**Kick-off: remote control toy robot for ages six and up**

We build toys for a large toy company that compares its suppliers every year. It wants a small robot that drives about the floor, turns on the spot, talks, lights its eyes and repeats a stored row of moves. It need not return to the same spot. Children pose its head and arms by hand. Its colours are turquoise and black, and the eyes must vanish when unlit.

Volume is 100,000 a year. Line workers must be able to assemble it with straight moves and hand drivers.

Targets:
- Fits a packing tray 145 mm wide, 95 mm deep and 175 mm high, arms down; at most 220 g.
- Drives at 0.12 m/s or more on a hard floor, and keeps driving with its front on a 2 mm play mat.
- Plays for half an hour on a charge at an average of 1.2 W, and recharges in 2.5 hours from the customer's 5 V lead, which ends in a USB Micro-B plug.
- Obeys the customer's existing handset (infrared, 38 kHz) from every side, when it is held at least 10 degrees above the robot.
- The hands hold the range's accessories, which have 11 mm round handles and weigh up to 10 g. Any pose must hold with one in each hand.
- The head turns 25 degrees each way. The arms swing right round and lift sideways by 110 degrees; the elbows bend by 80.
- Survives the 67 N pull and 0.45 N m twist of ASTM F963, and a child's 20 N on a hand with the arm at the end of its travel.
- Used indoors, on floors with hair and fluff.
- A repairer can change the battery with a screwdriver.

We mould and decorate plastics, make tools and populate circuit boards. Within reach are turners, press shops, die cutters, wire formers, foundries, platers, spring makers and printers.

## Design

**What the floor asks of the legs**

I start with the drive, because it fixes the stance. At the 220 g limit, with two 10 g accessories, the robot weighs 0.24 × 9.81 = 2.35 N. If two driven wheels carried it all, with a friction of 0.7 and a radius of 12 mm, each tyre would slip at 2.35 / 2 × 0.7 × 12 = 9.9 mN m. More running torque than that is wasted, so I rate each wheel at 10 mN m.

Walking legs lose early: with a 20 mm stride, 0.12 m/s needs six steps a second. Two wheels with a motor each turn the robot on the spot without steering gear. Side by side in the belly, the two drives, each 19.2 mm from case to motor back, would need 38.4 mm plus walls, and would take the low place that I want for the cell. So each leg becomes a kneeling pod, 80 mm long, with its own drive. The wheels stand 76 mm apart.

Small acetal rollers at toe and heel keep the robot upright and slide sideways in a turn. The toe roller touches the floor 43.2 mm ahead of the wheel axle. The heel roller is 22.8 mm behind it and 1.5 mm clear. With the toes raised, the heels touch at 1.5 × 43.2 / 22.8 = 2.8 mm, so a 2 mm mat does not lift the tyres.

**Getting 122 to 1 into a shin**

A catalogue N10 motor, 12 mm across, turns near 15,000 rpm at 3.7 V. A worm would give the ratio in little room, but at about 35 % efficiency it nearly doubles the motor torque and current. Four spur stages, 8:26, 9:32, 9:34 and 10:28, give 122:1. At 90 % a stage they pass 66 %, so the motor gives 10 / (122 × 0.66) = 0.12 mN m of its 1 mN m at stall.

The wheel turns at 123 rpm, which is π × 0.024 × 123 / 60 = 0.15 m/s. If a child holds a wheel, it sees 1 × 122 × 0.66 = 80 mN m. On the output gear's 7 mm pitch radius that is 11.4 N. Over a 4 mm face of module 0.5, with a form factor of 0.3, the root carries 19 MPa. Forced back against the motor, the wheel sees 122 / 0.66 = 185 mN m and the root 44 MPa. Acetal yields near 65 MPa, so I leave out a slip clutch for now; if repeated forcing strips teeth in tests, one must go in. Each motor has a resettable fuse that trips at 0.42 A, below the 0.5 A that it draws when stalled. At 3.3 V it draws only 0.45 A; if the motor then overheats in tests, the fuse must trip lower.

The gears are acetal. Three run on pressed 1.5 mm steel pins, and the output gear is pressed on the axle. All sit in a closed acetal case, which keeps out hair. One pin locates the lid in a round seat. The other pin and dowel seats are slots that point at it, so case and lid may shrink differently and still go together.

**Joints that stay where a child leaves them**

The hand's centre is 20.5 + 19.8 + 10.6 = 51 mm from the shoulder. A 10 g accessory there and a 10 g arm at about 30 mm need 8 mN m to hold level. Plain plastic rubbing on plastic loosens as it creeps, and detents limit the poses. I squeeze an O-ring of 1.5 mm cord into a 1.2 mm gap at each shoulder swing, shoulder lift and elbow. I expect roughly 100, 55 and 35 mN m, still to be tested. A foam washer under the helmet does the same for the neck.

The shoulder axis rises outward by 18 degrees. Without this the hanging hand would strike the pod; with it the hand hangs about 2 mm outside the pod's widest point.

For the 67 N pull on a hand I follow the load upward:
- The elbow's 3.5 mm stub takes half, 2 mm from its root: 33.5 × 2 / 4.2 = 16 MPa.
- The shoulder's 4 mm pivot, bored 1.6 mm, takes 67 × 2 / 6.1 = 22 MPa.
- The 8 mm peg in the torso takes 67 × 12.2 / 50 = 16 MPa.

ABS yields near 40 MPa. The neck's twist ends on a lug whose corner bears 8.4 mm from the axis: 450 / 8.4 = 54 N, or 5.7 MPa of shear across its 7 × 1.35 mm root.

**Shells, light and sound**

At 100,000 a year every shell is injection moulded in ABS, with walls of 1.5 to 2 mm. Torso, helmet and shoulders part front from rear, with all closing screws from behind, so the face stays clean. Pods and forearms part sideways and are screwed from the inner side. In torso, helmet, shoulders and pod bases the screw bosses behind show faces are cored to the wall against sink marks. Notch sides lean 3 degrees where the mould's steels shut on each other.

Each hip is a keyed neck with a pad outside the torso's wall and a flange inside. A torso screw clamps its forked tab. The motor's wires pass through its bore.

The visor is smoked polycarbonate over a black film mask with two windows, so unlit eyes disappear. The infrared receiver could look out through it, but then the helmet would hide a handset behind the robot. I stand the receiver at the top of the head with its lens up, under a tinted crest.

Three AAA cells would weigh about 36 g. A 300 mAh lithium polymer pouch weighs 7.5 g and lies low in the torso. Its three-pole plug fits no other socket. The main board stands behind the chest, with the power switch and charging socket facing the back. A 23 mm speaker sits above them. Four wires reach the head through the neck's 8 mm bore, and the arms carry none.

**Putting it together**

The drives are built first, at benches with presses and soldering irons, where the speaker is also wired and glued into the torso rear. Each pod is then filled from above as it lies on its outer base. Arms and head are closed as units. On the line the torso rear receives board and cell, then pods and head. The plugs go in, the arms follow, and the torso front traps everything with four screws. To change the cell, a repairer undoes those four, lifts the pods forward out of the cell's way, pulls one plug and draws the cell off its tape by the two ends of a ribbon that lies behind it.

**Check against the brief**

- Size: met, about 130 × 85 × 159 mm in a tray of 145 × 95 × 175.
- Mass: my budget is 180 g, but the estimated sum of the pieces is 197 g. That is inside 220 g; to be weighed.
- Speed: 0.15 m/s at 3.7 V and 0.14 at 3.3 V, before the motor slows under load; to be tested.
- Mat: met with the toes on 2 mm. With the heels on a mat the limit is 1.5 mm. Climbing a raw edge is to be tested.
- Play time: met, 1.11 Wh / 1.2 W = 0.9 h for the 0.5 h asked.
- Recharge: 300 mAh / 200 mA = 1.5 h plus the taper; to be tested, as is the lead's fit: the socket's mouth lies 1 mm inside the back.
- Handset from every side: to be tested. I expect a limit about 5 degrees above level. A handset in front at 10 degrees is 85 off the lens's axis, though, and range already halves at 45; if it falls short, receivers must look outward. The crest's ABS must be a grade that passes infrared.
- Accessories: the 10.8 mm grip springs 0.2 mm onto the handle. Holding the pose is to be tested.
- Head 30 degrees, lift 125, elbow 90: met, against 25, 110 and 80.
- Swing right round: missed for a hanging arm, which meets the ear. It must first be lifted 40 degrees. I must ask the customer whether that will do; if not, the shoulders must move outward on level axes, for which the tray has room.
- Pull and twist: to be tested. The doubtful place is the pod's toe, where a gusset braces the cover's long front lug.
- 20 N on a hand: to be tested. The bent elbow's stop is worked hardest, with 20 × 30.4 / 5.5 = 110 N on the edge of its slot. That puts 55 × 2 / 4.2 = 26 MPa in the elbow's inner stub, which must grow if it breaks.
- Hair: missed for now. The gears are enclosed, but the rollers are open and may collect it. If a run on fluff jams them, fixed acetal skids must replace them; what keeps these from turning, and how much they drag, is still to be worked out.
- Unlit eyes: to be judged on samples.
- Colours: turquoise and black, but for blue gear cases showing under the pods, which must be black.
- Stored moves, talk and eye lights: to be tested once the controller is programmed. The moves are timed, without encoders, so the path drifts.
- Assembly: straight moves, met but for threading the wires; hand drivers alone, missed for the drives and the speaker, because pinions, pins, output gears, motors and wheels are pressed in, the speaker is glued, and the wires of motors and speaker are soldered. This work is done at benches ahead of the line, which hand over finished drives, and torso rears with the speaker in place; the line itself needs only hand drivers. Both misses stay open until the customer has answered on them; if refused, the drives must be bought finished, the speaker screwed in and the wires joined by contacts.
- Battery change with a screwdriver: open until the tape is tested. Four screws give access, but a blade that levers a taped pouch out can pierce it and start a fire. So a ribbon of 0.1 mm film lies round the cell's back, and its two ends stand 10 mm out ahead of the cell, to be pulled by hand. The tape is a removable foam tape, in two strips 6 mm wide beside the ribbon. That it lets go by hand, and its hold in a fall, have to be tested.
- Turning on the spot: to be tested. The wheels can be driven opposite ways, but they must drag the toe rollers sideways.

None of the changes that this list still calls for is in the model: it has the open rollers, the sloping shoulder axes, one receiver and blue gear cases.

design.py (build123d, millimetres) builds the pieces and their assembly, and ends with product, the parts list, where each made piece names the folder of its shop programs. Its other words: bodies: what moves as one, the first standing still; joins: how the copies of a body hold; joints: a tree, each at 0 in the pose drawn; stops: copies that meet at the end of a range; couples: gears, screws, belts and cables; rolls: how it runs on the floor; cables: drawn only; order: each copy with the way it comes from, and how far; show: about six seconds of the product at work; along: threaded on before the wire is fixed; yearly: how many are made in a year; spec: the ratings, loads, sizes and flows of such a product; drives: what moves each axis; tools: tool points with their payload. Part 1 of 3:

FILE: design.py
"""Remote control toy robot: two wheel drives in its leg pods, head and arms posed by hand."""

import math
from bisect import bisect
from functools import cache
from itertools import accumulate

from build123d import *


FRONT, REAR = -1, 1  # halves that part at y = 0
OUTER, INNER = 1, -1  # halves that part at x = 0, drawn for the robot's left side
LEFT, RIGHT = 1, -1

# Moulding and screws
WALL, POD_WALL, ARM_WALL = 2.0, 1.6, 1.5
DRAFT, RIB_DRAFT = 1.0, 0.6
SHUT_LEAN = 3  # of the sides of a notch or window, where the mould's core shuts on its cavity
PLAY = 0.2
LIP_LAND, LIP_HEIGHT = 1.0, 0.9
SCREW_D, PILOT_D, CLEAR_D = 2.0, 1.6, 2.3
BOSS_D, WELL_D, WELL_BORE, WELL_FLOOR = 4.2, 6.8, 4.4, 1.5
BOARD_SCREW_L, SCREW_L, BASE_SCREW_L, PILOT_DEPTH = 6, 8, 10, 7.5
RIB_T, RIB_ROOT = 1.2, 0.6

HIP_Z, LEAN = 28, 5
SWING_POSE, ELBOW_POSE = 4, 11

# Torso rows: z, half width, depth and fullness in front, depth and fullness behind
TORSO_ROWS = [
    (10.8, 13.5, 2.5, 0.9, 2.5, 0.9),
    (11.4, 15.6, 10.0, 0.9, 8.0, 0.9),
    (13.2, 17.1, 15.5, 0.92, 13.0, 0.9),
    (17.0, 17.6, 19.5, 0.95, 16.0, 0.95),
    (23.0, 17.6, 22.3, 0.98, 17.0, 0.95),
    (34.0, 17.6, 24.8, 0.98, 17.0, 0.95),
    (39.5, 18.3, 26.6, 0.96, 17.0, 0.95),
    (44.0, 22.2, 29.2, 0.86, 17.3, 0.88),
    (48.0, 26.3, 31.3, 0.77, 17.7, 0.82),
    (54.0, 27.8, 33.3, 0.73, 18.0, 0.8),
    (61.0, 28.7, 34.8, 0.71, 18.0, 0.8),
    (69.0, 29.7, 35.0, 0.7, 18.0, 0.8),
    (77.0, 29.0, 33.5, 0.7, 18.0, 0.8),
    (83.0, 27.2, 29.8, 0.68, 17.5, 0.8),
    (89.0, 25.4, 23.2, 0.67, 16.5, 0.8),
    (94.0, 23.7, 14.8, 0.67, 14.5, 0.8),
    (97.3, 22.2, 7.2, 0.7, 10.5, 0.8),
    (98.6, 21.0, 2.5, 0.75, 2.5, 0.8),
]
TORSO_LEAN_IN = 0.035  # the flanks' draft at the seam, as a slope
TORSO_LIP_TOP = 66
# Chest ridges: bearing from the seam, lower z, upper z, height
UPPER_BELT = [(0, 54.2, 60.6, 1.1), (18, 54.5, 60.2, 1.1), (36, 54.7, 59.7, 1.2), (51, 53.6, 58.7, 1.3),
              (62, 49.6, 55.2, 1.4), (72, 45.2, 51.2, 1.4), (81, 43.5, 49.0, 1.3)]
LOWER_BELT = [(0, 45.8, 52.0, 1.1), (16, 46.0, 51.7, 1.1), (32, 46.1, 51.3, 1.1), (44, 44.6, 50.2, 1.1),
              (52, 40.5, 47.0, 0.9), (58, 35.0, 42.0, -0.4)]
BELT_ENDS = [(0, 0, 1.1), (12, 0.2, 1.1), (24, 0.5, 0.7), (34, 0.8, -0.4)]  # behind the seam: bearing, narrowing, height
CHEST_RIDGE = [(37, 76.0, 82.0, -0.3), (45, 72.8, 80.8, 0.7), (56, 67.2, 76.2, 0.9), (67, 60.0, 69.5, 0.9),
               (74, 53.2, 62.5, 0.9), (81, 49.0, 57.0, 0.5)]
HIP_RIM = [(12.6, 20, 38, -0.2), (15, 24, 45, 1.2), (21, 28, 52, 1.3), (32, 31, 56, 1.3), (38, 32, 56, 1.3), (43, 32, 52, 0)]  # z, two bearings, height
BIB_EDGE = [(0, 57), (7.2, 59.5), (14.6, 66), (19.3, 75.5), (22.3, 86), (23.8, 96), (24.4, 103)]
BIB_RISE, BIB_HEIGHT = 0.7, 1.2
STRAP = [(16, 94), (24.7, 94), (23.9, 99.5), (16, 99.5)]
STRAP_DEPTH = 3
BUCKLE = [(5.7, 5.7), (9.1, -0.4), (4.0, -6.1)]  # corners of the belly hexagon, one side
BUCKLE_Y, BUCKLE_Z, BUCKLE_TILT, BUCKLE_RIM = -34.0, 48.3, 10, 1.5
SCOOP_FLOOR, SCOOP_R = [(-24.2, 28.5), (-21.6, 23.4), (-18.6, 18.2), (-14.6, 14.4), (-9.5, 12.3), (-3, 10.5)], 36  # the hollow between the hips
SOCKET_R, SOCKET_X, SOCKET_EDGE = 14.4, -10.7, 2.6
PACK_Y, LOWER_PACK_Y, PACK_EDGE = 26.5, 25.3, 4
PACKS = [(21.8, 42.5, 100, PACK_Y, 2), (17, 12.5, 54, LOWER_PACK_Y, 1)]  # the raised back: half width, bottom, top, depth, draft
SHELF_Z0, SHELF_Z1, SHELF_RAMP = 89.6, 91.1, (3, 0.6)  # carries the neck; the ramp's length and depth
SHELF_ROOT, SHELF_ROOT_Y = WALL / 2, 11  # the radius where it meets the raised back, and where that begins

# Hips
HIP_D, HIP_FLATS, HIP_BORE = 14, 9, (9, 5.2, 2.5)
HIP_SEAT_X, HIP_SEAT_SIZE = (14.9, 17.9), (25, 18)  # the torso's wall has an inner and an outer land here, which wedge into the hip's groove
HIP_PAD, HIP_FLANGE, HIP_FLANGE_T = (23, 16, 4), (22, 15, 3.5), 3  # long, high, corner
HIP_SCREW, HIP_TAB_T, HIP_TAB_R = (8, 20), 2.4, 2.5  # the lower torso screws clamp a forked tab of each hip
CHEST_SCREW, CHEST_SEAT_Y = (17, 82), -14  # the upper wells reach past the seam, which keeps the chest's bosses short
TORSO_SCREWS = [(hand * x, z, well, boss) for (x, z), well, boss in ((CHEST_SCREW, CHEST_SEAT_Y, CHEST_SEAT_Y), (HIP_SCREW, HIP_TAB_T / 2, -HIP_TAB_T / 2))
                for hand in (LEFT, RIGHT)]  # x, z, and the y at which well and boss end

# Inside the torso
BOARD_W, BOARD_H, BOARD_T, BOARD_Y, BOARD_Z = 36, 31, 1.6, 19, 62
SWITCH_AT, USB_AT, CHARGE_LAMP_AT, USB_SCREW_SPAN = (-9.6, -11.4), (6.6, -11.8), (6.6, -7.4), 15.8
BOARD_HOLES = [(14.5, 6.5), (-14.5, 6.5), *((USB_AT[0] + hand * USB_SCREW_SPAN / 2, USB_AT[1]) for hand in (LEFT, RIGHT))]  # a screw on each side of the charging socket
BOARD_HOLE_D, BOARD_CORNER = 2.2, 2
SOCKETS = {"cell": (-12.8, -5.4), "right motor": (-14.5, 0.6), "left motor": (14.5, 0.6), "speaker": (14.5, 12.4), "head": (-12.8, 12.4)}
PICOBLADE, JST_PH = (1.25, 1.5, 3.2, 4.2, 5.4), (2, 1.95, 4.5, 6, 8)  # connectors: pitch, end beyond the last pole, depth, height, height with the plug
CRIMP_DEPTH = 3.9
SWITCH_H, SWITCH_TRAVEL, OVERTRAVEL, LEVER_W, KNOB_W = 3.5, 2, 0.5, 1.5, 3.6
SPEAKER_D, SPEAKER_Z, SPEAKER_Y = 23, 76.2, 23.7
GRILLE = [(-5.2, 10), (-2.6, 14), (0, 15), (2.6, 14), (5.2, 10)]  # height and length of each slot
CELL_W, CELL_H, CELL_T, CELL_Z, CELL_SEAT = 27, 20, 8, 34.3, LOWER_PACK_Y - WALL  # it lies crosswise; 2 of its length are the protection board
CELL_PLAY, CELL_RIB_L = 0.6, 18
PAD_W, PAD_H, PAD_T, PAD_CORNER, PAD_X = 6, 16, 1, 1.5, 8  # a strip of tape on each side of the ribbon
RIBBON_W, RIBBON_T, RIBBON_L = 8, 0.1, 18  # its ends stand 10 out ahead of the cell

# Head, about the helmet's centre
HEAD_Z = 125
HELMET_X, HELMET_Z, HELMET_Y = 29.2, 31.3, {FRONT: 33.2, REAR: 32.4}
RIDGE_HALF, RIDGE_GROW = 17.6, (2.8, -1.9, 0.3)
VISOR_X, VISOR_H, VISOR_Z, VISOR_WALL, VISOR_LAP = 24, 15.5, -3.9, 1.6, (0.3, 1.5)
VISOR_RIM_W, VISOR_RIM_H = (1.3, 2.0), 0.5
VISOR_LAND = (0.1, -0.1, 0.1)  # the rim ends square to the skin, in place of a feather edge: wider, higher, depth of the land's foot
COLLAR_R, NECK_R, NECK_BORE_R, NECK_FLANGE_R = 17.5, 7, 4, 9.5
COLLAR_BLEND = [(COLLAR_R, -27.3), (22, -19.5)]  # from the collar into the ball
NECK_TURN, NECK_LUG_W, NECK_LUG_R, NECK_STOP_T = 30, 7, 11.7, 2.5
NECK_SEAT, NECK_UNDER = SHELF_Z1 + 0.3 - HEAD_Z, SHELF_Z0 - 0.08 - HEAD_Z  # the groove that takes the shelf
WASHER_BORE, WASHER_D, WASHER_T, WASHER_STEP = 24.6, 31, 1.5, 0.55  # self-adhesive foam, squeezed by a third under the collar
HELMET_SCREWS = [(18, 16.5), (-18, 16.5), (16, -20.5), (-16, -20.5)]
BOSS_TIE, BOSS_TIE_W = (1.05, 1.2), 3  # its ends, as shares of the screw's distance from the centre
EAR_TILT, EAR_SEAT, EAR_R, EAR_SPIGOT_R, EAR_FLANGE_R = 5, 26.9, 12, 9.4, 10.6
EAR_GROOVE = (EAR_SEAT - WALL - 0.25, EAR_SEAT + 0.05)  # takes the helmet's wall
CREST_EDGE = [(5.5, -26.2), (11.9, -16.5), (12.8, -4), (12.4, 11), (8, 18.5)]  # one side, seen from above
CREST_SIZE, CREST_GAP, CREST_BEVEL = (32.5, 34.6, 32.9), 0.12, 0.7
CROWN_HALF, CROWN_AT, CROWN_SIZE = 7.8, (0, -2.5, 14), (34, 21.5, 19.9)
CROWN_NOTCH_HALF, CROWN_NOTCH_Y = 4.2, -10
CATCH_X, CATCH_Z, CATCH_H, CATCH_W, BARB, LEG_TOP = 9, 23.3, 2.2, 6, 0.5, 31.1  # the crest's snap legs
SKYLIGHT = [(5.5, -15), (7.5, -12), (8.2, 0), (7.7, 8), (5.5, 11)]  # the receiver's opening under the crest, one side
# Behind the visor
FACE_SCREWS, FACE_PILOTS = [(0, 16.6), (0, -23.6)], (12.6, 6.4)  # the pilots run down to the wall
FACE_Y, FACE_BOARD_T, TAB_T, WEB_W = -11.6, 1.0, 1.2, 5.2
MASK_W, MASK_H, MASK_T, MASK_Y, EYE_WINDOW_D = 33, 29.8, 0.3, -20, 7
FACE_BOARD = [(4.6, 28.7), (15, 8), (15, -15), (3.2, -26.6)]  # one side
EYE_X, EYE_Z, HEAD_SOCKET_Z = 9, -1, 7
RECEIVER_Z, RECEIVER_LEADS = 27, 3  # its row of pins, and how far it stands off the board

# Arm, about the shoulder hinge: x runs out along the swing axis
SHOULDER_X, SHOULDER_Z, ARM_TILT = 39.6, 87.5, 18
BALL_X, BALL_STEP_X, BALL_END_X, BALL_DEPTH = -3.2, -8, -10.1, {FRONT: 12, REAR: 11}
BALL_ROWS = [(0, 0.3, 14.1), (0.33, 0.3, 13.7), (0.7, -0.4, 12.2), (1, -2.1, 9.7)]  # share of the depth, centre z, radius
BALL_COLLAR, BALL_EDGE = (10.3, 12.6), 2.5
PEG_D, PEG_FLANGE_D, PEG_STEP_D, PEG_END_X = 8, 12, 17, -15.9
RING_CORD, RING_GAP = 1.5, 1.2  # an O-ring, squeezed by a fifth, gives each hinge of the arm its friction
PEG_RING_X = SOCKET_X - WALL - 0.17 - RING_GAP / 2  # inside the torso, between its wall and the flange
PEG_RAMP = (3, 0.65)  # leads the torso's wall in between the peg's step and its O-ring: length, depth
LIFT_RANGE, ELBOW_RANGE = 125, 90
LINK_W, LINK_T, DISC_R, DISC_WEB, HUB_Y, HUB_D, PIVOT_D = 9, 6.2, 8.3, 2, -2, 7.4, 4
LIFT_SEAT_Y = DISC_WEB / 2 + RING_GAP  # where the two bosses of a shoulder meet
SHOULDER_PIN = (-5.6, 9.8)
ELBOW_Z, STUB_D, STUB_L = -20.5, 3.5, 1.6
CHEEKS = {OUTER: LINK_W / 2, INNER: LINK_W / 2 + PLAY}  # how far each side of the forearm's slot stands from the seam
HEEL_Y, HEEL_Z, HEEL_TIP, BLADE_X = 8.4, -14.4, (7.6, -12.2), 3.1  # the tip is low enough for the rear shoulder to pass it
# Forearm rows, about the elbow: z, front y, rear y, outer depth, inner depth
FOREARM_ROWS = [(4.2, -2.6, 4.4, 7.2, 7.0), (2.2, -3.9, 6.0, 8.1, 7.7), (0, -4.6, 7.4, 8.8, 8.2), (-3.3, -5.2, 9.3, 9.6, 8.7), (-8, -6.2, 11.4, 10.4, 9.1),
                (-13.5, -6.5, 13.2, 10.7, 9.1), (-19.5, -5.9, 14.0, 10.5, 8.4), (-24, -4.4, 11.4, 10.2, 8), (-28.5, -1.4, 7.2, 9.8, 7.6)]
FOREARM_END, FOREARM_SCREW = -19.8, (3.4, -9.4)
GUARD_UNDERSIDE = [(3.6, -19.9), (8.0, -23.4), (9.2, -27.4)]
GUARD_AT, GUARD_SIZE = (3.5, -19), (9.2, 8.3)  # its round tip
PANEL_AT, PANEL_SIZE, PANEL_DEPTH = (3.7, -22), (7.4, 10.4), 0.4  # the hollow over the guard
BRACER, BRACER_HEIGHT = [(5.6, -2), (5.6, -4.5), (4, -8.6), (4, -21)], 0.5  # the raised front, one side
WRIST_Y, WRIST_W, WRIST_T = 3.2, 6.4, 4.4
WRIST_NECK_W, WRIST_HEAD = 4.6, (7.6, 7, 2.5)
HAND_X, HAND_Z, HAND_R, HAND_BORE_R, HAND_L, HAND_GAP, HAND_GAP_ANGLE = 1.4, -10.6, 8.25, 5.4, 15, 3.2, 202  # the C springs 0.2 on a rod of 11

# Pod, about its seam on the floor
POD_X = 30
# Outline at the seam: y, z, and how much further the black base stands out there
POD_OUTLINE = [(-38, 3.8, 0), (-42.3, 8.5, 0), (-43.7, 15, 0), (-41.5, 23.4, 0.5), (-38, 29.3, 0.9), (-32.9, 34.8, 0.9),
               (-23, 42.5, 0.3), (-9.8, 46, 0), (5.2, 42.7, 0), (17.7, 34.8, 0), (27.4, 26.8, 0.3), (32.6, 20.3, 0.3),
               (35.4, 13, 0), (34.6, 7.2, 0), (29.5, 4, 0), (23, 3.5, 0), (12, 3.5, 0), (-6, 3.5, 0), (-22, 3.5, 0), (-31, 3.5, 0)]
# Guide rows that the outline shrinks along: depth, front y, rear y, bottom z, top z; a crease runs along the first
POD_SEAM_ROW = (0, -43.3, 35.5, 3.5, 47.3)
POD_ROWS = {OUTER: [(5, -43.1, 35.35, 3.65, 45.9), (9.6, -41.4, 34.7, 3.9, 42), (12.8, -39.1, 33.4, 4, 34.9), (14.7, -34.6, 28.7, 4.4, 28.7),
                    (15.3, -24.1, 15.1, 5.9, 22.7), (16.1, -14, 0, 12.5, 18.5)],
            INNER: [(5, -43.1, 35.35, 3.65, 46.6), (8.1, -42.2, 34.8, 4.2, 45.6), (10.1, -41.4, 34, 5, 43.6), (10.8, -39.5, 32, 7, 40.4), (11.2, -35, 28, 11, 35.5)]}
BASE_INSET, COVER_INSET, COVER_GAP = -0.2, 0.25, 0.1
POD_BORDER = [(-48, 31.3), (-37, 31.3), (-31.5, 30.7), (-26.5, 28.6), (-22, 25.4), (-17, 21.3), (-11, 18.4), (-2, 16.7),
              (7, 17.7), (14, 20.1), (21, 23.3), (28, 24.6), (42, 24.8)]  # where the cover meets the base
KNEE_RIBS, KNEE_RIB_L, KNEE_RIB_R = [(-21.6, 42.2), (-27, 38.6), (-32, 34.3)], 4.2, 1.6
SOLE_LOBES, SOLE_LOBE_Z, SOLE_LOBE_L = [(-28, 8), (-22.6, 5)], 2.6, 8.4  # under the inner edge: y, diameter
BASE_SCREWS, COVER_SCREW = [(-37, 12.5), (28.5, 15.5)], (-12.5, 38)
# How the four shells hold each other
POD_LIP_LAND, POD_LIP_H, COVER_LIP_Y = 0.85, 0.6, (-27, 19)
SKIRT_H, SKIRT_T, SKIRT_GAPS = 1.3, 1.2, {OUTER: (-25, -11), INNER: (-20, 10)}  # the covers reach in behind the base's rim, but for the room of the drive
LUG_T, LUG_R, COVER_FLOORS = 1.4, 2.7, (-28.4, 20.2)  # beyond these y a floor across each tip of a cover carries a lug
LUGS = [[(-28.8, 30), (-32.3, 25.5), (-32.6, 19), (-34.4, 12.5), (-39.6, 12.5), (-39.2, 21), (-35.2, 29), (-34, 30.6)],
        [(20.5, 23.5), (20.4, 19), (21.8, 16.6), (27.2, 13.3), (31, 16), (29.4, 21), (26.4, 24.5)]]
GUSSET_ROOT, GUSSET_TOE, GUSSET_T, GUSSET_LAND, GUSSET_RISE = (-32, 30.4), (-35, 24.6), 1.5, 0.4, 35  # on the front lug: its ends, thickness, height at its toe, slope
POD_DOWELS, POD_DOWEL_D, POD_DOWEL_HOLE, POD_DOWEL_GRIP = [(-35.9, 21.5), (23, 19.3)], 2.2, 2.35, 2.5
ARCH_RIB = (-9, 21, 4, 7.2)  # stiffens the outer base beside the wheel's opening: two y, two z
ROLLER_D, ROLLER_W, PIN_D, ROLLER_PIN_L = 10, 2.5, 1.5, 8
TOE_AT = (-37.2, 5)
HEEL_AT = (28.8, 6.5)  # 1.5 clear of the floor: the drive wheels keep their load with the toes on a mat of 2.8

# Wheel drive
WHEEL_AT, WHEEL_D, RIM_D, TYRE_BORE, WHEEL_X, WHEEL_W = (6, 12), 24, 20, 19.4, 5.5, 5
WHEEL_HUB, WHEEL_WEB, RIM_RIB_W, RIM_RIB_H = (-0.6, 5), 1.5, 1, 0.7
PRESS_BORE = 0.99  # of the shaft: a light press, so that the hub does not split; the knurl carries the torque
GEAR_PLAY, AXLE_PLAY, BACKLASH = 0.06, 0.1, 0.07  # precision mouldings: with all play taken up each mesh keeps a contact ratio over 1.1
# From the wheel back: pinion, gear, module, shift, bearing of the next shaft
STAGES = [(10, 28, 0.5, 0.35, 152), (9, 34, 0.4, 0.45, 148), (9, 32, 0.4, 0.45, 156), (8, 26, 0.4, 0.45, 261)]
GEAR_X, GEAR_W, GEAR_PITCH, OUTPUT_W = -6.6, 1.8, 2.2, 4  # the first plane of gears, the step to the next, and the wide last stage
GEAR_HUB_D, OUTPUT_HUB_D, THRUST_D, PIN_BOSS_D, GEAR_PIN_X, GEAR_PIN_L, PINION_CAP = 3.0, 4.2, 2.6, 3.5, -8.3, 12, 0.8
CASE_X, CASE_WALL, CASE_RIM_X, CASE_GAP, CASE_BOSS_L, CASE_SLOT_W = -8.2, 1.2, 2.2, 0.4, 8.3, 12
CASE_SCREWS, LID_DOWELS, LID_DOWEL_D, LID_DOWEL_L = [(7.2, 22.6), (-24.6, 28.2)], [(15.8, 11.9), (-27.7, 15.9)], 1.8, 2.6
CASE_EARS, CASE_FOOT = [(21.5, 11.8), (-28.4, 21.6)], (-28, 10)  # two screwed seats and a plain one
CASE_BOSS_D, CASE_FILLET, CASE_LEAD = 4.8, CASE_WALL / 2, 0.4
LID_FIT, LID_SLOT = 0.03, 0.3  # the lid's seats over their pins: across, and more along each slot
EAR_D, EAR_T, EAR_RECESS, EAR_SLOT = 6.4, 2.5, 1, 0.3
AXLE_D, AXLE_X, AXLE_L, AXLE_CHAMFER, AXLE_COLLAR_D, AXLE_COLLAR_T = 2, -8.5, 18, 0.2, 3.2, 0.8
AXLE_COLLAR_X = GEAR_X + 2 * GEAR_PITCH + OUTPUT_W - AXLE_COLLAR_T
MOTOR_X, MOTOR_D, MOTOR_FLATS, MOTOR_L, MOTOR_SHAFT_D, MOTOR_EDGE, TERMINAL_Y = -1, 12, 10, 12, 1, 0.6, 4
WIRE_D = 0.8

BODY = Pos(0, 0, HIP_Z) * Rot(-LEAN, 0, 0) * Pos(0, 0, -HIP_Z)
HEAD = BODY * Pos(0, 0, HEAD_Z)
MAIN_BOARD = BODY * Pos(0, BOARD_Y, BOARD_Z) * Rot(90, 0, 0)
FACE = HEAD * Pos(0, FACE_Y + FACE_BOARD_T, 0) * Rot(90, 0, 0)
SHAFTS = list(accumulate(STAGES, lambda at, stage: (
    at[0] + stage[2] * (stage[0] + stage[1]) / 2 * math.cos(math.radians(stage[4])),
    at[1] + stage[2] * (stage[0] + stage[1]) / 2 * math.sin(math.radians(stage[4]))), initial=WHEEL_AT))
MOTOR_AT = SHAFTS[-1]
HIP = Pos(-POD_X, 0, HIP_Z) * Rot(-LEAN, 0, 0)  # the torso's middle at the height of the hips, seen from the left pod


def socket_frame(side):
    return Pos(side * SHOULDER_X, 0, SHOULDER_Z) * Rot(0, -side * ARM_TILT, 0)


def arm_frame(side):
    return BODY * socket_frame(side) * Rot(SWING_POSE, 0, 0)


def forearm_frame(side):
    return arm_frame(side) * Pos(0, 0, ELBOW_Z) * Rot(-ELBOW_POSE, 0, 0)


def pod_frame(side):
    return Pos(side * POD_X, 0, 0)


def ear_frame(side):
    """z runs out through the ear."""
    return Rot(0, side * (90 + EAR_TILT), 0)


# ---------------------------------------------------------------- shapes that many pieces use

def slope(degrees):
    return math.tan(math.radians(degrees))


def both_sides(corners):
    """A whole outline from the corners of its +x side."""
    return [*corners, *((-x, y) for x, y in reversed(corners) if x)]


def pin(at, way, d, length, taper=0.0):
    """A round pin, d across where it starts; it widens by taper degrees a side."""
    plane = Plane(origin=at, z_dir=way)
    if not taper:
        return Solid.make_cylinder(d / 2, length, plane)
    return Solid.make_cone(d / 2, d / 2 + length * slope(taper), length, plane)


def widened(corners, by):
    """The corners of a polygon moved out square to its sides."""
    points = [Vector(c) for c in corners]
    turn = math.copysign(1, sum(a.cross(b).Z for a, b in zip(points, points[1:] + points[:1])))
    normals = [(b - a).normalized().cross(Vector(0, 0, turn)) for a, b in zip(points, points[1:] + points[:1])]
    return [p + (m + n) * (by / (1 + m.dot(n))) for p, m, n in zip(points, normals[-1:] + normals, normals)]


def prism(plane, corners, depth, taper=0.0, radius=0.0):
    """A polygon drawn along the plane's normal; it widens by taper degrees a side."""
    wires = []
    for level in (0, depth):
        grow = abs(level) * slope(taper)
        wire = Wire.make_polygon(widened(corners, grow))
        wires.append(plane.offset(level) * (wire.fillet_2d(radius + grow, wire.vertices()) if radius else wire))
    return Solid.make_loft(wires, ruled=True)


def open_slot(plane, corners, depth):
    """A slot in a half shell, drawn as it is at its floor. It opens toward the seam, for the mould's core to shut on its cavity."""
    return prism(plane, widened(corners, abs(depth) * slope(SHUT_LEAN)), depth, -SHUT_LEAN)


def rectangle(u0, u1, v0, v1):
    return [(u0, v0), (u1, v0), (u1, v1), (u0, v1)]


def strip(a, b, width):
    """The corners of a rib from a to b."""
    a, b = Vector(a), Vector(b)
    across = (b - a).normalized().cross(Vector(0, 0, width / 2))
    return [tuple(p)[:2] for p in (a + across, b + across, b - across, a - across)]


def at_y(y):
    """The plane of (x, z) at y; its normal points to the front."""
    return Plane.XZ.offset(-y)


def at_x(x):
    """The plane of (y, z) at x."""
    return Plane.YZ.offset(x)


def ellipsoid(x, y, z, at=(0, 0, 0)):
    ball = Solid.make_sphere(1, Plane(origin=(0, 0, 0), x_dir=(0, 0, -1), z_dir=(0, 1, 0)))
    return Pos(at) * ball.transform_geometry(Matrix([[x, 0, 0, 0], [0, y, 0, 0], [0, 0, z, 0]]))


def turned(profile, axis=Axis.Z):
    """A body of revolution from its (radius, height) corners about z, or (x, radius) corners about x."""
    plane = Plane.XZ if axis == Axis.Z else Plane.XY
    return Solid.revolve(Face(plane * Wire.make_polygon(profile)), 360, axis)


def root_fillet(at, way, d, r):
    """The ring that rounds the root of a boss, d across, which stands on a flat wall."""
    with BuildPart() as ring:
        with BuildSketch(Plane.XZ):
            Rectangle(d / 2 + r, r, align=Align.MIN)
            with Locations((d / 2 + r, r)):
                Circle(r, mode=Mode.SUBTRACT)
        revolve(axis=Axis.Z)
    return Plane(origin=at, z_dir=way) * ring.part


def screw_boss(at, way, length=40):
    return pin(at, way, BOSS_D, length, RIB_DRAFT)


def pilot_hole(at, way, depth):
    """The pilot of a thread-forming screw, with its lead-in."""
    lead = 0.3
    return Plane(origin=at, z_dir=way) * turned([(0, 0), (PILOT_D / 2 + lead, 0), (PILOT_D / 2, lead), (PILOT_D / 2 - depth * slope(RIB_DRAFT), depth), (0, depth)])


def cored_boss(at, way, length=30):
    """A screw boss whose pilot runs down to the wall, so that it leaves no sink mark there."""
    return screw_boss(at, way, length) - pilot_hole(at, way, length + 1)


def pin_seat(at, way, d, depth, lead=0.2):
    """A hole for a pin or shaft, with its lead-in."""
    return Plane(origin=at, z_dir=way) * turned([(0, 0), (d / 2 + lead, 0), (d / 2, lead), (d / 2, depth), (0, depth)])


def dowel(at, way, d, length, lead=0.4):
    """A moulded pin, d across at its root, with a lead-in at its tip."""
    tip = d / 2 - length * slope(RIB_DRAFT)
    return Plane(origin=at, z_dir=way) * turned([(0, 0), (d / 2, 0), (tip, length - lead), (tip - lead, length), (0, length)])


def screw_well(at, way, length=45):
    return pin(at, way, WELL_D, length, RIB_DRAFT)


def well_bore(at, way, length=45):
    """The room for a screw's shank, its head and the driver."""
    mouth = WELL_BORE / 2 + length * slope(RIB_DRAFT)
    return Plane(origin=at, z_dir=way) * turned([(0, -1), (CLEAR_D / 2, -1), (CLEAR_D / 2, WELL_FLOOR), (WELL_BORE / 2, WELL_FLOOR), (mouth, length), (0, length)])


def blend(rows, count, measured):
    """Rows at even steps on curves that pass through the given ones and never overshoot them."""
    steps = [math.dist(a[:measured], b[:measured]) for a, b in zip(rows, rows[1:])]
    rates = [[(v - u) / h for u, v in zip(a, b)] for a, b, h in zip(rows, rows[1:], steps)]
    slopes = [rates[0], *([2 * p * q / (p + q) if p * q > 0 else 0 for p, q in zip(a, b)] for a, b in zip(rates, rates[1:])), rates[-1]]
    run, out = [0, *accumulate(steps)], []
    for i in range(count):
        s = i * run[-1] / (count - 1)
        k = min(bisect(run, s), len(steps)) - 1
        t, h = (s - run[k]) / steps[k], steps[k]
        out.append([(1 + 2 * t) * (1 - t) ** 2 * a + t * (1 - t) ** 2 * h * p + t * t * (3 - 2 * t) * b + t * t * (t - 1) * h * q
                    for a, b, p, q in zip(rows[k], rows[k + 1], slopes[k], slopes[k + 1])])
    return out


def bezier(rows, t):
    n = len(rows) - 1
    return [sum(math.comb(n, k) * t ** k * (1 - t) ** (n - k) * v for k, v in enumerate(column)) for column in zip(*rows)]


def mirrored(piece):
    with BuildPart() as other:
        mirror(piece, about=Plane.YZ)
    return other.part


# ---------------------------------------------------------------- torso

TORSO_FINE = blend(TORSO_ROWS, 300, 3)


def torso_row(z):
    k = min(max(bisect([row[0] for row in TORSO_FINE], z), 1), len(TORSO_FINE) - 1)
    below, above = TORSO_FINE[k - 1], TORSO_FINE[k]
    return [a + (b - a) * (z - below[0]) / (above[0] - below[0]) for a, b in zip(below, above)]


def torso_size(z, side, inset=0.0):
    """Half width, depth and fullness of the section at z, inset under the skin."""
    column = 2 if side == FRONT else 4
    low, high = TORSO_ROWS[0][0] - 1e-6, TORSO_ROWS[-1][0] + 1e-6
    turns = [math.radians(a) for a in range(-90, 91, 5)]
    near = [(torso_row(z + inset * math.sin(a)), inset * math.cos(a)) for a in turns if low <= z + inset * math.sin(a) <= high]
    pick = min if inset > 0 else max
    return pick(r[1] - w for r, w in near), pick(r[column] - w for r, w in near), torso_row(min(max(z, low), high))[column + 1]


def torso_quarter(z, side, inset=0.0):
    """The guide points of a quarter section, from the seam to the middle."""
    half, depth, full = torso_size(z, side, inset)
    lean = TORSO_LEAN_IN * depth
    return [(half, 0, z), (half - full * lean, side * full * depth, z), (full * (half - lean), side * depth, z), (0, side * depth, z)]


def torso_levels(inset):
    low, high = TORSO_ROWS[0][0], TORSO_ROWS[-1][0]
    return [low + inset + (row[0] - low) * (1 - 2 * inset / (high - low)) for row in blend(TORSO_ROWS, 36, 3)]


@cache
def torso_loft(side, inset=0.0):
    sections = []
    for z in torso_levels(inset):
        left = torso_quarter(z, side, inset)
        right = [(-x, y, z) for x, y, z in reversed(left)]
        sections.append(Wire([Edge.make_bezier(*left), Edge.make_bezier(*right), Edge.make_line(right[-1], left[0])]))
    return Solid.make_loft(sections)


def chest_point(bearing, z, height, side, hand):
    """The point that stands height above the skin, at a bearing from the seam."""
    guides, low, high = torso_quarter(z, side), 0, 1
    for _ in range(30):
        x, y, _ = bezier(guides, (low + high) / 2)
        low, high = ((low + high) / 2, high) if math.degrees(math.atan2(abs(y), x)) < bearing else (low, (low + high) / 2)
    reach, angle = math.hypot(x, y) + height, math.radians(bearing)
    return (hand * reach * math.cos(angle), side * reach * math.sin(angle), z)


def chest_ridge(rows, side, hand, crown):
    """A ridge that is lofted along the skin; crown places the guides of its section between its lower and upper edge."""
    sections = []
    for bearing, low, high, height in blend(rows, 11, 2):
        guides = [chest_point(bearing, low - 0.6, -0.8, side, hand),
                  *(chest_point(bearing, low + (high - low) * f, 1.15 * height + 0.1, side, hand) for f in crown),
                  chest_point(bearing, high + 0.6, -0.8, side, hand)]
        middle = chest_point(bearing, (low + high) / 2, -1.3, side, hand)
        sections.append(Wire([Edge.make_bezier(*guides), Edge.make_line(guides[-1], middle), Edge.make_line(middle, guides[0])]))
    return Solid.make_loft(sections)


def hip_rim(hand):
    """The raised edge of the belly, beside the pod."""
    sections = []
    for z, outer, inner, height in blend(HIP_RIM, 10, 1):
        guides = [chest_point(outer, z, -0.4, FRONT, hand), *(chest_point(outer + (inner - outer) * f, z, height, FRONT, hand) for f in (0.45, 0.75, 0.95, 1)),
                  chest_point(inner + 2.5, z, -0.6, FRONT, hand)]
        middle = chest_point((outer + inner) / 2, z, -3, FRONT, hand)
        sections.append(Wire([Edge.make_bezier(*guides), Edge.make_line(guides[-1], middle), Edge.make_line(middle, guides[0])]))
    return Solid.make_loft(sections)


def arm_socket(side, hand, inset):
    """The round seat that a shoulder turns against; its face is a flat cone, for draft."""
    r, x = SOCKET_R - inset, SOCKET_X - inset
    with BuildPart() as socket:
        with BuildSketch(Plane.XZ) as profile:
            Polygon((x - 11, 0), (x, 0), (x - r * slope(2), r), (x - 11, r), align=None)
            fillet(profile.vertices().group_by(Axis.Y)[-1].sort_by(Axis.X)[-1], SOCKET_EDGE - inset)
        revolve(axis=Axis.X, revolution_arc=180)
    half = socket.part if socket.part.center().Y * side > 0 else Rot(180, 0, 0) * socket.part
    placed = socket_frame(LEFT) * half
    return placed if hand == LEFT else placed.mirror(Plane.YZ)


def back_pack(inset, half, bottom, top, depth, draft):
    with BuildPart() as pack:
        with BuildSketch(Plane.XZ):
            with Locations((0, (bottom + top) / 2)):
                RectangleRounded(2 * (half - inset), top - bottom - 2 * inset, PACK_EDGE + 2 - inset)
        extrude(amount=inset - depth, taper=draft)
        fillet(pack.edges().group_by(Axis.Y)[-1], PACK_EDGE - inset)
    return pack.part


def buckle(inset):
    """The hexagon on the belly; with an inset, the hollow behind it."""
    face = Plane(origin=(0, BUCKLE_Y, BUCKLE_Z), x_dir=(1, 0, 0), z_dir=(0, -1, -slope(BUCKLE_TILT)))
    with BuildPart() as hexagon:
        add(prism(face.offset(-inset), widened(both_sides(BUCKLE), -0.5 - 0.75 * inset), -5.6, 18, 0.8))
        if not inset:
            add(prism(face.offset(0.3), widened(both_sides(BUCKLE), -0.5 - BUCKLE_RIM), -1, 18, 0.8))
    return hexagon.part


def scoop(inset):
    """A shallow flute that runs from the belly down under the torso."""
    path = Edge.make_spline([(0, y, z) for y, z in SCOOP_FLOOR])
    with BuildPart() as flute:
        with BuildSketch(Plane(origin=path @ 0, x_dir=(1, 0, 0), z_dir=path % 0)):
            with Locations((0, SCOOP_R)):
                Circle(SCOOP_R + inset)
            Rectangle(26 + 2 * inset, 8, mode=Mode.INTERSECT)
        sweep(path=path)
    return flute.part


@cache
def torso_hull(side, inset=0.0):
    """A half torso as a solid body; with an inset, the room inside it."""
    with BuildPart() as hull:
        add(torso_loft(side, inset))
        add([arm_socket(side, hand, inset) for hand in (LEFT, RIGHT)])
        if side == REAR:
            for pack in PACKS:
                add(back_pack(inset, *pack))
        else:
            add(buckle(inset))
            add(scoop(inset), mode=Mode.SUBTRACT)
    return hull.part


def bib(side):
    """The raised plate round the neck."""
    with BuildPart() as plate:
        with BuildSketch(Plane.XZ):
            with BuildLine():
                Spline(both_sides(BIB_EDGE[::-1]))
                Line(BIB_EDGE[-1], (-BIB_EDGE[-1][0], BIB_EDGE[-1][1]))
            make_face()
        extrude(amount=46, dir=(0, side, BIB_RISE))
        add(torso_loft(side, -BIB_HEIGHT), mode=Mode.INTERSECT)
    return plate.part


def torso_lip(side, outside, inside, height):
    """A band along the seam, up to the arm sockets, between two insets."""
    with BuildPart() as band:
        with BuildSketch(Plane.XZ):
            for inset, mode in ((outside, Mode.ADD), (inside, Mode.SUBTRACT)):
                flank = [(torso_size(z, side, inset)[0], z) for z in torso_levels(inset) if z < TORSO_LIP_TOP + 5]
                with BuildLine():
                    for hand in (LEFT, RIGHT):
                        Spline([(hand * x, z) for x, z in flank])
                    for x, z in (flank[0], flank[-1]):
                        Line((x, z), (-x, z))
                make_face(mode=mode)
            with Locations((0, TORSO_LIP_TOP)):
                Rectangle(80, 40, align=(Align.CENTER, Align.MIN), mode=Mode.SUBTRACT)
        extrude(amount=-height)
    return band.part


def hip_key(x0, x1):
    """The hip boss, round with two flats, about the hip's axis."""
    with BuildPart() as key:
        with BuildSketch(at_x(x0)):
            Circle(HIP_D / 2)
            Rectangle(2 * HIP_D, HIP_FLATS, mode=Mode.INTERSECT)
        extrude(amount=x1 - x0)
    return key.part


def hip_notch(side, x0, x1):
    """The seat of a hip boss in one half of the torso. Its flats open toward the seam, and hold the boss by its corners."""
    corner, half = math.sqrt(HIP_D ** 2 - HIP_FLATS ** 2) / 2, (HIP_FLATS + PLAY / 2) / 2
    flat = [(side * y, half + (corner - y) * slope(SHUT_LEAN)) for y in (-WALL, HIP_D)]
    with BuildPart() as notch:
        with BuildSketch(at_x(x0)):
            Circle((HIP_D + PLAY) / 2)
            Polygon(*flat, *((y, -z) for y, z in reversed(flat)), align=None, mode=Mode.INTERSECT)
        extrude(amount=x1 - x0, dir=(1, 0, 0))
    return notch.part


def hip_lands(side, face):
    """The OUTER lands that the hips' pads bear on, or the INNER ones for their flanges, which run on into the wall."""
    long, high = HIP_SEAT_SIZE
    length, taper = (long / 2, -RIB_DRAFT) if face == OUTER else (long, RIB_DRAFT)
    return [prism(Plane.XZ, rectangle(*(hand * x for x in HIP_SEAT_X), HIP_Z - high / 2, HIP_Z + high / 2), -side * length, taper) for hand in (LEFT, RIGHT)]


def torso_openings(side):
    """The seats of neck, arms and hips, which lie half in each half of the torso."""
    gap, bore, clear = COLLAR_R + 2 * PLAY, NECK_R + PLAY / 2, SHELF_Z1 + 0.4
    neck = turned([(0, SHELF_Z0 - 1), (bore, SHELF_Z0 - 1), (bore, clear), (gap, clear), (gap, 97.6), (gap + 6, 102.4), (0, 102.4)])
    arms = [socket_frame(hand) * pin((hand * (SOCKET_X + 1), 0, 0), (-hand, 0, 0), PEG_D + PLAY, 5) for hand in (LEFT, RIGHT)]
    hips = [Pos(0, 0, HIP_Z) * hip_notch(side, x, x + 5) for x in (14.4, -19.4)]
    return [neck, *arms, *hips]


def torso_ramps():
    """Lead-ins at the seam, which squeeze the neck's washer and the shoulders' O-rings as the torso closes."""
    (long, deep), top = SHELF_RAMP, SHELF_Z1 + 0.1
    shelf = prism(at_x(-COLLAR_R), [(-long, top), (0, SHELF_Z1 - deep), (long, top)], 2 * COLLAR_R)
    (long, deep), wall = PEG_RAMP, SOCKET_X - WALL - 0.3
    return [shelf, *(socket_frame(hand) * prism(Plane.XY.offset(-PEG_FLANGE_D / 2), [(hand * wall, -long), (hand * (wall + deep), 0), (hand * wall, long)], PEG_FLANGE_D)
                     for hand in (LEFT, RIGHT))]


def torso_skin(side):
    """The hull with the ridges and plates that stand on it."""
    with BuildPart() as skin:
        add(torso_hull(side))
        add(bib(side))
        add(hip_lands(side, OUTER))
        for hand in (LEFT, RIGHT):
            add(prism(at_y(side * STRAP_DEPTH), [(hand * x, z) for x, z in STRAP], side * STRAP_DEPTH, 5, 1.4))
            for belt in (UPPER_BELT, LOWER_BELT):
                rows = belt if side == FRONT else [(bearing, belt[0][1] + rise, belt[0][2] - rise, height) for bearing, rise, height in BELT_ENDS]
                add(chest_ridge(rows, side, hand, (0, 0.1, 0.9, 1)))
            if side == FRONT:
                add(chest_ridge(CHEST_RIDGE, side, hand, (0, 0.08, 0.2, 0.5)))
                add(hip_rim(hand))
    return skin.part


def neck_shelf(side):
    return prism(Plane.XZ, rectangle(-32, 32, SHELF_Z0, SHELF_Z1), -side * 34, RIB_DRAFT)


def shelf_roots():
    """The radii over and under the shelf, where it meets the walls of the raised back."""
    pack = back_pack(WALL, *PACKS[0])
    with BuildPart() as bays:
        add(pack)
        add(neck_shelf(REAR), mode=Mode.SUBTRACT)
        fillet([edge for edge in bays.edges(Select.LAST) if abs(edge.center().Z - SHELF_Z0) < WALL + 1 and edge.center().Y > 1], SHELF_ROOT)
    with BuildPart() as roots:
        add(prism(at_y(SHELF_ROOT_Y), rectangle(-32, 32, SHELF_Z0 - WALL, SHELF_Z1 + WALL), -PACK_Y))
        add(pack, mode=Mode.INTERSECT)
        add(bays.part, mode=Mode.SUBTRACT)
    return roots.part


def cell_rib(face, up):
    """A rib of the cell's bay, with a radius at its root on the cell's side."""
    root = face - up * CELL_T * slope(RIB_DRAFT)
    with BuildPart() as rib:
        add(prism(at_y(CELL_SEAT - PAD_T - CELL_T), rectangle(-CELL_RIB_L / 2, CELL_RIB_L / 2, face, face + up * RIB_T), -11, RIB_DRAFT))
        with BuildSketch(at_x(0)):
            with Locations((CELL_SEAT, root)):
                Rectangle(2 * RIB_ROOT, 2 * RIB_ROOT)
            with Locations((CELL_SEAT - RIB_ROOT, root - up * RIB_ROOT)):
                Circle(RIB_ROOT, mode=Mode.SUBTRACT)
        extrude(amount=CELL_RIB_L / 2, both=True)
    return rib.part


def make_torso_front():
    with BuildPart() as room:
        add(torso_hull(FRONT, WALL))
        add([neck_shelf(FRONT), *hip_lands(FRONT, INNER)], mode=Mode.SUBTRACT)
        add([cored_boss((x, y, z), (0, -1, 0)) for x, z, _, y in TORSO_SCREWS], mode=Mode.SUBTRACT)
    with BuildPart() as front:
        add(torso_skin(FRONT))
        add(room.part, mode=Mode.SUBTRACT)
        add(torso_lip(FRONT, LIP_LAND + 0.05, WALL - 0.05, LIP_HEIGHT))
        add(torso_openings(FRONT), mode=Mode.SUBTRACT)
        add(torso_ramps(), mode=Mode.SUBTRACT)
    return front.part


def neck_stop_x():
    """Where the corner of the neck's lug ends its turn."""
    turn = math.radians(NECK_TURN)
    return NECK_LUG_R * math.sin(turn) + NECK_LUG_W / 2 * math.cos(turn)


def make_torso_rear():
    back = PACK_Y - WALL
    with BuildPart() as room:
        add(torso_hull(REAR, WALL))
        add([neck_shelf(REAR), *hip_lands(REAR, INNER)], mode=Mode.SUBTRACT)
        add(shelf_roots(), mode=Mode.SUBTRACT)
        add([screw_well((x, y, z), (0, 1, 0)) for x, z, y, _ in TORSO_SCREWS], mode=Mode.SUBTRACT)
        # Stops of the neck, under the shelf
        for hand in (LEFT, RIGHT):
            stop = rectangle(hand * (neck_stop_x() + 0.04), hand * (neck_stop_x() + NECK_STOP_T), SHELF_Z0 - 1.8, SHELF_Z0 + 0.5)
            add(prism(at_y(7), stop, -20, RIB_DRAFT), mode=Mode.SUBTRACT)
        # Bosses of the main board
        add([cored_boss((u, BOARD_Y, BOARD_Z + v), (0, 1, 0), 8) for u, v in BOARD_HOLES], mode=Mode.SUBTRACT)
        # Ring and seat of the speaker
        add(pin((0, SPEAKER_Y - 1.6, SPEAKER_Z), (0, 1, 0), SPEAKER_D + 2.4, 4, DRAFT), mode=Mode.SUBTRACT)
        add(root_fillet((0, back, SPEAKER_Z), (0, -1, 0), SPEAKER_D + 2.4, RIB_ROOT), mode=Mode.SUBTRACT)
        add(pin((0, SPEAKER_Y, SPEAKER_Z), (0, -1, 0), SPEAKER_D + PLAY, 2, DRAFT))
        add(pin((0, back - 0.1, SPEAKER_Z), (0, -1, 0), SPEAKER_D - 3, 2, DRAFT))
        # The cell's bay: a rib under it, and one between it and the main board; the walls of the back are its ends
        add([cell_rib(CELL_Z + up * (CELL_H / 2 + CELL_PLAY), up) for up in (-1, 1)], mode=Mode.SUBTRACT)
    with BuildPart() as rear:
        add(torso_skin(REAR))
        add(room.part, mode=Mode.SUBTRACT)
        add([screw_well((x, y, z), (0, 1, 0), -y) for x, z, y, _ in TORSO_SCREWS if y < 0])
        add(torso_lip(REAR, LIP_LAND - 0.05, WALL + 1, LIP_HEIGHT + 0.1), mode=Mode.SUBTRACT)
        add(torso_openings(REAR), mode=Mode.SUBTRACT)
        add(torso_ramps(), mode=Mode.SUBTRACT)
        add([well_bore((x, y, z), (0, 1, 0)) for x, z, y, _ in TORSO_SCREWS], mode=Mode.SUBTRACT)
        # Grille, switch slot, charging port and its lamp's window
        with BuildSketch(at_y(back - 0.5)):
            for height, length in GRILLE:
                with Locations((0, SPEAKER_Z + height)):
                    SlotOverall(length, 1.3)
            with Locations((SWITCH_AT[0], BOARD_Z + SWITCH_AT[1])):
                Rectangle(KNOB_W + SWITCH_TRAVEL + 2 * OVERTRAVEL, KNOB_W + 3 * PLAY)
            with Locations((USB_AT[0], BOARD_Z + USB_AT[1])):
                RectangleRounded(8.8, 3.8, 0.6)
            with Locations((CHARGE_LAMP_AT[0], BOARD_Z + CHARGE_LAMP_AT[1])):
                Circle(0.8)
        extrude(amount=-WALL - 1, mode=Mode.SUBTRACT)
    return rear.part


def make_slider():
    """The knob of the power switch, standing on the switch's lever."""
    with BuildPart() as slider:
        with BuildSketch():
            RectangleRounded(10, 5.2, 0.8)
        extrude(amount=PACK_Y - WALL - BOARD_Y - SWITCH_H - 2 * PLAY)
        with BuildSketch():
            Rectangle(KNOB_W, KNOB_W)
        extrude(amount=5, taper=RIB_DRAFT)
        chamfer(slider.edges().group_by(Axis.Z)[-1], 0.5)
        with BuildSketch():
            Rectangle(LEVER_W + PLAY, LEVER_W + PLAY)
        extrude(amount=2.4, mode=Mode.SUBTRACT)
    return slider.part


def make_cell_pad():
    """Foam tape that holds the cell."""
    with BuildPart() as pad:
        with BuildSketch():
            RectangleRounded(PAD_W, PAD_H, PAD_CORNER)
        extrude(amount=PAD_T)
    return pad.part


def make_cell_ribbon():
    """Film round the back of the cell, drawn in the cell's place; its two ends are pulled to draw the cell off its tape."""
    with BuildPart() as ribbon:
        with BuildSketch(at_x(0)):
            with Locations((0, RIBBON_L)):
                RectangleRounded(CELL_H + PLAY + 2 * RIBBON_T, 2 * (RIBBON_L + RIBBON_T), 1 + RIBBON_T)
                RectangleRounded(CELL_H + PLAY, 2 * RIBBON_L, 1, mode=Mode.SUBTRACT)
                Rectangle(2 * CELL_H, 2 * RIBBON_L, align=(Align.CENTER, Align.MIN), mode=Mode.SUBTRACT)
        extrude(amount=RIBBON_W / 2, both=True)
    return ribbon.part


def make_neck_washer():
    with BuildPart() as washer:
        with BuildSketch():
            Circle(WASHER_D / 2)
            Circle(WASHER_BORE / 2, mode=Mode.SUBTRACT)
        extrude(amount=WASHER_T)
    return washer.part


def make_main_board():
    with BuildPart() as board:
        with BuildSketch():
            RectangleRounded(BOARD_W, BOARD_H, BOARD_CORNER)
            with Locations(*BOARD_HOLES):
                Circle(BOARD_HOLE_D / 2, mode=Mode.SUBTRACT)
        extrude(amount=BOARD_T)
    return board.part


# ---------------------------------------------------------------- head

def helmet_ball(side, inset=0.0):
    return ellipsoid(HELMET_X - inset, HELMET_Y[side] - inset, HELMET_Z - inset)


def ridge_ball(side, grow=0.0):
    return ellipsoid(*(size + more + grow for size, more in zip((HELMET_X, HELMET_Y[side], HELMET_Z), RIDGE_GROW)))


def visor_oval(wider=0.0, higher=0.0):
    """The visor's outline drawn through the helmet's face, widening inward."""
    sections = []
    for y in (-37, -11.5):
        more = (y + 25) * slope(DRAFT)
        sections.append(Wire.make_ellipse(VISOR_X + wider + more, VISOR_H + higher + more, Plane(origin=(0, y, VISOR_Z), x_dir=(1, 0, 0), z_dir=(0, -1, 0))))
    return Solid.make_loft(sections, ruled=True)


def visor_cone(wider, higher, inset):
    """A cone from the helmet's centre through the visor's outline, inset under the skin: an edge that it cuts stands square to the skin."""
    edge = []
    for turn in (k * math.pi / 16 for k in range(32)):
        x, z = (VISOR_X + wider) * math.sin(turn), VISOR_Z - (VISOR_H + higher) * math.cos(turn)
        depth = (HELMET_Y[FRONT] - inset) * math.sqrt(1 - (x / (HELMET_X - inset)) ** 2 - (z / (HELMET_Z - inset)) ** 2)
        edge.append(Vector(x, -depth, z) / depth)
    return Solid.make_loft([Wire([Edge.make_spline([p * depth for p in edge], periodic=True, parameters=list(range(33)))]) for depth in (12, 35)], ruled=True)


def neck(inset):
    """Collar, spigot and flange; their flat faces are slight cones, for draft. With an inset, the room in them."""
    seat, under, fall = NECK_SEAT, NECK_UNDER, slope(2)
    raised = seat + WASHER_STEP
    if inset:
        bore, r = NECK_R - (NECK_R - NECK_BORE_R) * inset / WALL, COLLAR_R - inset
        return turned([(0, under - 4), (bore, under - 4), (bore, raised + inset), (r, raised + inset + (r - bore) * fall), (r, -18), (0, -18)])
    lip, step = (NECK_FLANGE_R - NECK_R) * fall, WASHER_BORE / 2 - 0.1
    return turned([(0, under - 1.7), (NECK_FLANGE_R, under - 1.7 + NECK_FLANGE_R * fall / 2), (NECK_FLANGE_R, under - lip), (NECK_R, under), (NECK_R, seat),
                   (step, seat + (step - NECK_R) * fall), (step, raised + (step - NECK_R) * fall), (COLLAR_R, raised + (COLLAR_R - NECK_R) * fall), *COLLAR_BLEND, (0, COLLAR_BLEND[-1][1])])

@cache
def helmet_hull(side, inset=0.0):
    """A half helmet as a solid body; with an inset, the room inside it."""
    with BuildPart() as hull:
        add(helmet_ball(side, inset))
        add(neck(inset))
        if not inset:
            with BuildPart(mode=Mode.PRIVATE) as ridge:
                add(prism(at_y(-side), both_sides([(RIDGE_HALF + 0.4, 8), (RIDGE_HALF - 0.4, 36)]), -side * 37, -2))
                add(ridge_ball(side), mode=Mode.INTERSECT)
            add(ridge.part)
        if not inset and side == FRONT:
            with BuildPart(mode=Mode.PRIVATE) as rim:
                add(visor_oval(*VISOR_RIM_W))
                add(helmet_ball(side, -VISOR_RIM_H), mode=Mode.INTERSECT)
            add(rim.part)
        for hand in (LEFT, RIGHT):
            seat = ear_frame(hand) * Pos(0, 0, EAR_SEAT - inset) * Rot(-side * RIB_DRAFT, 0, 0)
            add(seat * Solid.make_box(40, 40, 8, Plane((-20, -20, 0))), mode=Mode.SUBTRACT)
        split(bisect_by=Plane.XZ, keep=Keep.TOP if side == FRONT else Keep.BOTTOM)
    return hull.part


def ear_openings():
    """The seats of the ears, which lie half in each half of the helmet."""
    return [ear_frame(hand) * pin((0, 0, EAR_SEAT - WALL - 0.6), (0, 0, 1), 2 * EAR_SPIGOT_R + PLAY, 4) for hand in (LEFT, RIGHT)]


def skylight():
    """Through it and the tinted crest the receiver sees the handset from all sides. A notch in each side locates a leg of the crest."""
    x, y = CATCH_X + PLAY / 2, (CATCH_W + PLAY) / 2
    notches = both_sides([(x, -y), (x + y * slope(SHUT_LEAN), 0), (x, y)])
    return [prism(Plane.XY.offset(CATCH_Z - 1), outline, 12) for outline in (both_sides(SKYLIGHT), notches)]


def helmet_lip(outside, inside, height):
    """A band along the seam, from the ears up to the crest's catches."""
    with BuildPart() as band:
        with BuildSketch(Plane.XZ):
            Ellipse(HELMET_X - outside, HELMET_Z - outside)
            Ellipse(HELMET_X - inside, HELMET_Z - inside, mode=Mode.SUBTRACT)
            with Locations((0, 13 - inside + outside)):
                Rectangle(70, 50, align=(Align.CENTER, Align.MAX), mode=Mode.SUBTRACT)
            Rectangle(2 * CATCH_X + 7 - inside + outside, 70, mode=Mode.SUBTRACT)
        extrude(amount=-height)
    return band.part


def crest_catches(side):
    """Ribs with a ledge that the crest's legs snap over."""
    x = CATCH_X + 0.3
    ledge = [(x, 33), (x + 1.1, 33), (x + 1.1, CATCH_Z + 0.15), (CATCH_X - BARB + 0.1, CATCH_Z + 0.15), (CATCH_X - BARB + 0.1, CATCH_Z + 1.3), (x, CATCH_Z + CATCH_H)]
    return [prism(Plane.XZ, [(hand * u, v) for u, v in ledge], -side * 22, RIB_DRAFT) for hand in (LEFT, RIGHT)]


def make_helmet_front():
    with BuildPart() as room:
        add(helmet_hull(FRONT, WALL))
        add(skylight())
        add([cored_boss((x, 0, z), (0, -1, 0)) for x, z in HELMET_SCREWS], mode=Mode.SUBTRACT)
        # The lower bosses stand close to the wall and are tied to it
        add([prism(Plane.XZ, strip(*(Vector(at) * share for share in BOSS_TIE), BOSS_TIE_W), 20, RIB_DRAFT) for at in HELMET_SCREWS if at[1] < 0], mode=Mode.SUBTRACT)
        add([screw_boss((x, FACE_Y - TAB_T, z), (0, -1, 0), 20) for x, z in FACE_SCREWS], mode=Mode.SUBTRACT)
        add(crest_catches(FRONT), mode=Mode.SUBTRACT)
    with BuildPart() as front:
        add(helmet_hull(FRONT))
        add(room.part, mode=Mode.SUBTRACT)
        add(visor_oval(), mode=Mode.SUBTRACT)
        add(visor_cone(*VISOR_LAND), mode=Mode.SUBTRACT)
        add(helmet_lip(LIP_LAND + 0.05, WALL - 0.05, LIP_HEIGHT))
        add(ear_openings(), mode=Mode.SUBTRACT)
        add([pilot_hole((x, FACE_Y - TAB_T, z), (0, -1, 0), depth) for (x, z), depth in zip(FACE_SCREWS, FACE_PILOTS)], mode=Mode.SUBTRACT)
    return front.part


def make_helmet_rear():
    with BuildPart() as room:
        add(helmet_hull(REAR, WALL))
        add(skylight())
        add([screw_well((x, 0, z), (0, 1, 0)) for x, z in HELMET_SCREWS], mode=Mode.SUBTRACT)
        add(crest_catches(REAR), mode=Mode.SUBTRACT)
    with BuildPart() as rear:
        add(helmet_hull(REAR))
        add(room.part, mode=Mode.SUBTRACT)
        # The lug that ends the head's turn before the wires twist
        add(prism(at_y(NECK_LUG_R), rectangle(-NECK_LUG_W / 2, NECK_LUG_W / 2, NECK_UNDER - 1.5, NECK_UNDER - 0.15), NECK_LUG_R - NECK_FLANGE_R + 1.2))
        add(helmet_lip(LIP_LAND - 0.05, WALL + 0.5, LIP_HEIGHT + 0.1), mode=Mode.SUBTRACT)
        add(ear_openings(), mode=Mode.SUBTRACT)
        add([well_bore((x, 0, z), (0, 1, 0)) for x, z in HELMET_SCREWS], mode=Mode.SUBTRACT)
    return rear.part


def visor_webs():
    """For each screw tab of the visor: the z of its web's outer and inner face, and of the screw."""
    return [(VISOR_Z + up * (VISOR_H + 1.75), VISOR_Z + up * (VISOR_H + 0.45), z) for up, (_, z) in zip((1, -1), FACE_SCREWS)]


def make_visor():
    with BuildPart() as hollow:
        add(visor_oval(-VISOR_WALL, -VISOR_WALL))
        add(helmet_ball(FRONT, VISOR_WALL), mode=Mode.INTERSECT)
        add(helmet_ball(FRONT, WALL + 1.4))
    with BuildPart() as visor:
        add(visor_oval(-0.1, -0.1))
        add(helmet_ball(FRONT), mode=Mode.INTERSECT)
        add(helmet_ball(FRONT, WALL + 0.05))
        add(visor_cone(*VISOR_LAP, WALL), mode=Mode.INTERSECT)
        add(hollow.part, mode=Mode.SUBTRACT)
        # Two webs run back from the flange to the screw tabs; beside each stands a rib that the light mask is stuck to
        for outer, inner, z in visor_webs():
            with BuildPart(mode=Mode.PRIVATE) as web:
                with BuildSketch(at_y(FACE_Y)):
                    Polygon(*rectangle(-WEB_W / 2, WEB_W / 2, inner, outer), align=None)
                with BuildSketch(at_y(FACE_Y - 20)):
                    lean, half = math.copysign(20 * slope(RIB_DRAFT), z), WEB_W / 2 + 20 * slope(SHUT_LEAN)
                    Polygon(*rectangle(-half, half, inner - lean, outer - lean), align=None)
                loft(ruled=True)
                add(helmet_ball(FRONT, WALL + 0.3), mode=Mode.INTERSECT)
            with BuildPart(mode=Mode.PRIVATE) as rib:
                add(prism(at_y(MASK_Y), rectangle(-7, 7, inner - math.copysign(4.5, z), inner - math.copysign(3.4, z)), 14, RIB_DRAFT))
                add(helmet_ball(FRONT, VISOR_WALL / 2), mode=Mode.INTERSECT)
            add([web.part, rib.part])
            with BuildSketch(at_y(FACE_Y)):
                with Locations((0, z)):
                    Circle(2.3)
                Polygon(*strip((0, (inner + outer) / 2), (0, z), 4.6), align=None)
                with Locations((0, z)):
                    Circle(CLEAR_D / 2, mode=Mode.SUBTRACT)
            extrude(amount=TAB_T)
    return visor.part


def make_light_mask():
    """Black film behind the visor, with windows for the eyes."""
    with BuildPart() as mask:
        with BuildSketch():
            with Locations((0, VISOR_Z)):
                Ellipse(MASK_W / 2, MASK_H / 2)
            with Locations((EYE_X, EYE_Z), (-EYE_X, EYE_Z)):
                Circle(EYE_WINDOW_D / 2, mode=Mode.SUBTRACT)
        extrude(amount=MASK_T)
    return mask.part


def make_head_board():
    with BuildPart() as board:
        with BuildSketch():
            Polygon(*both_sides(FACE_BOARD[::-1]), align=None)
            with Locations(*FACE_SCREWS):
                Circle(BOARD_HOLE_D / 2, mode=Mode.SUBTRACT)
        extrude(amount=FACE_BOARD_T)
    return board.part
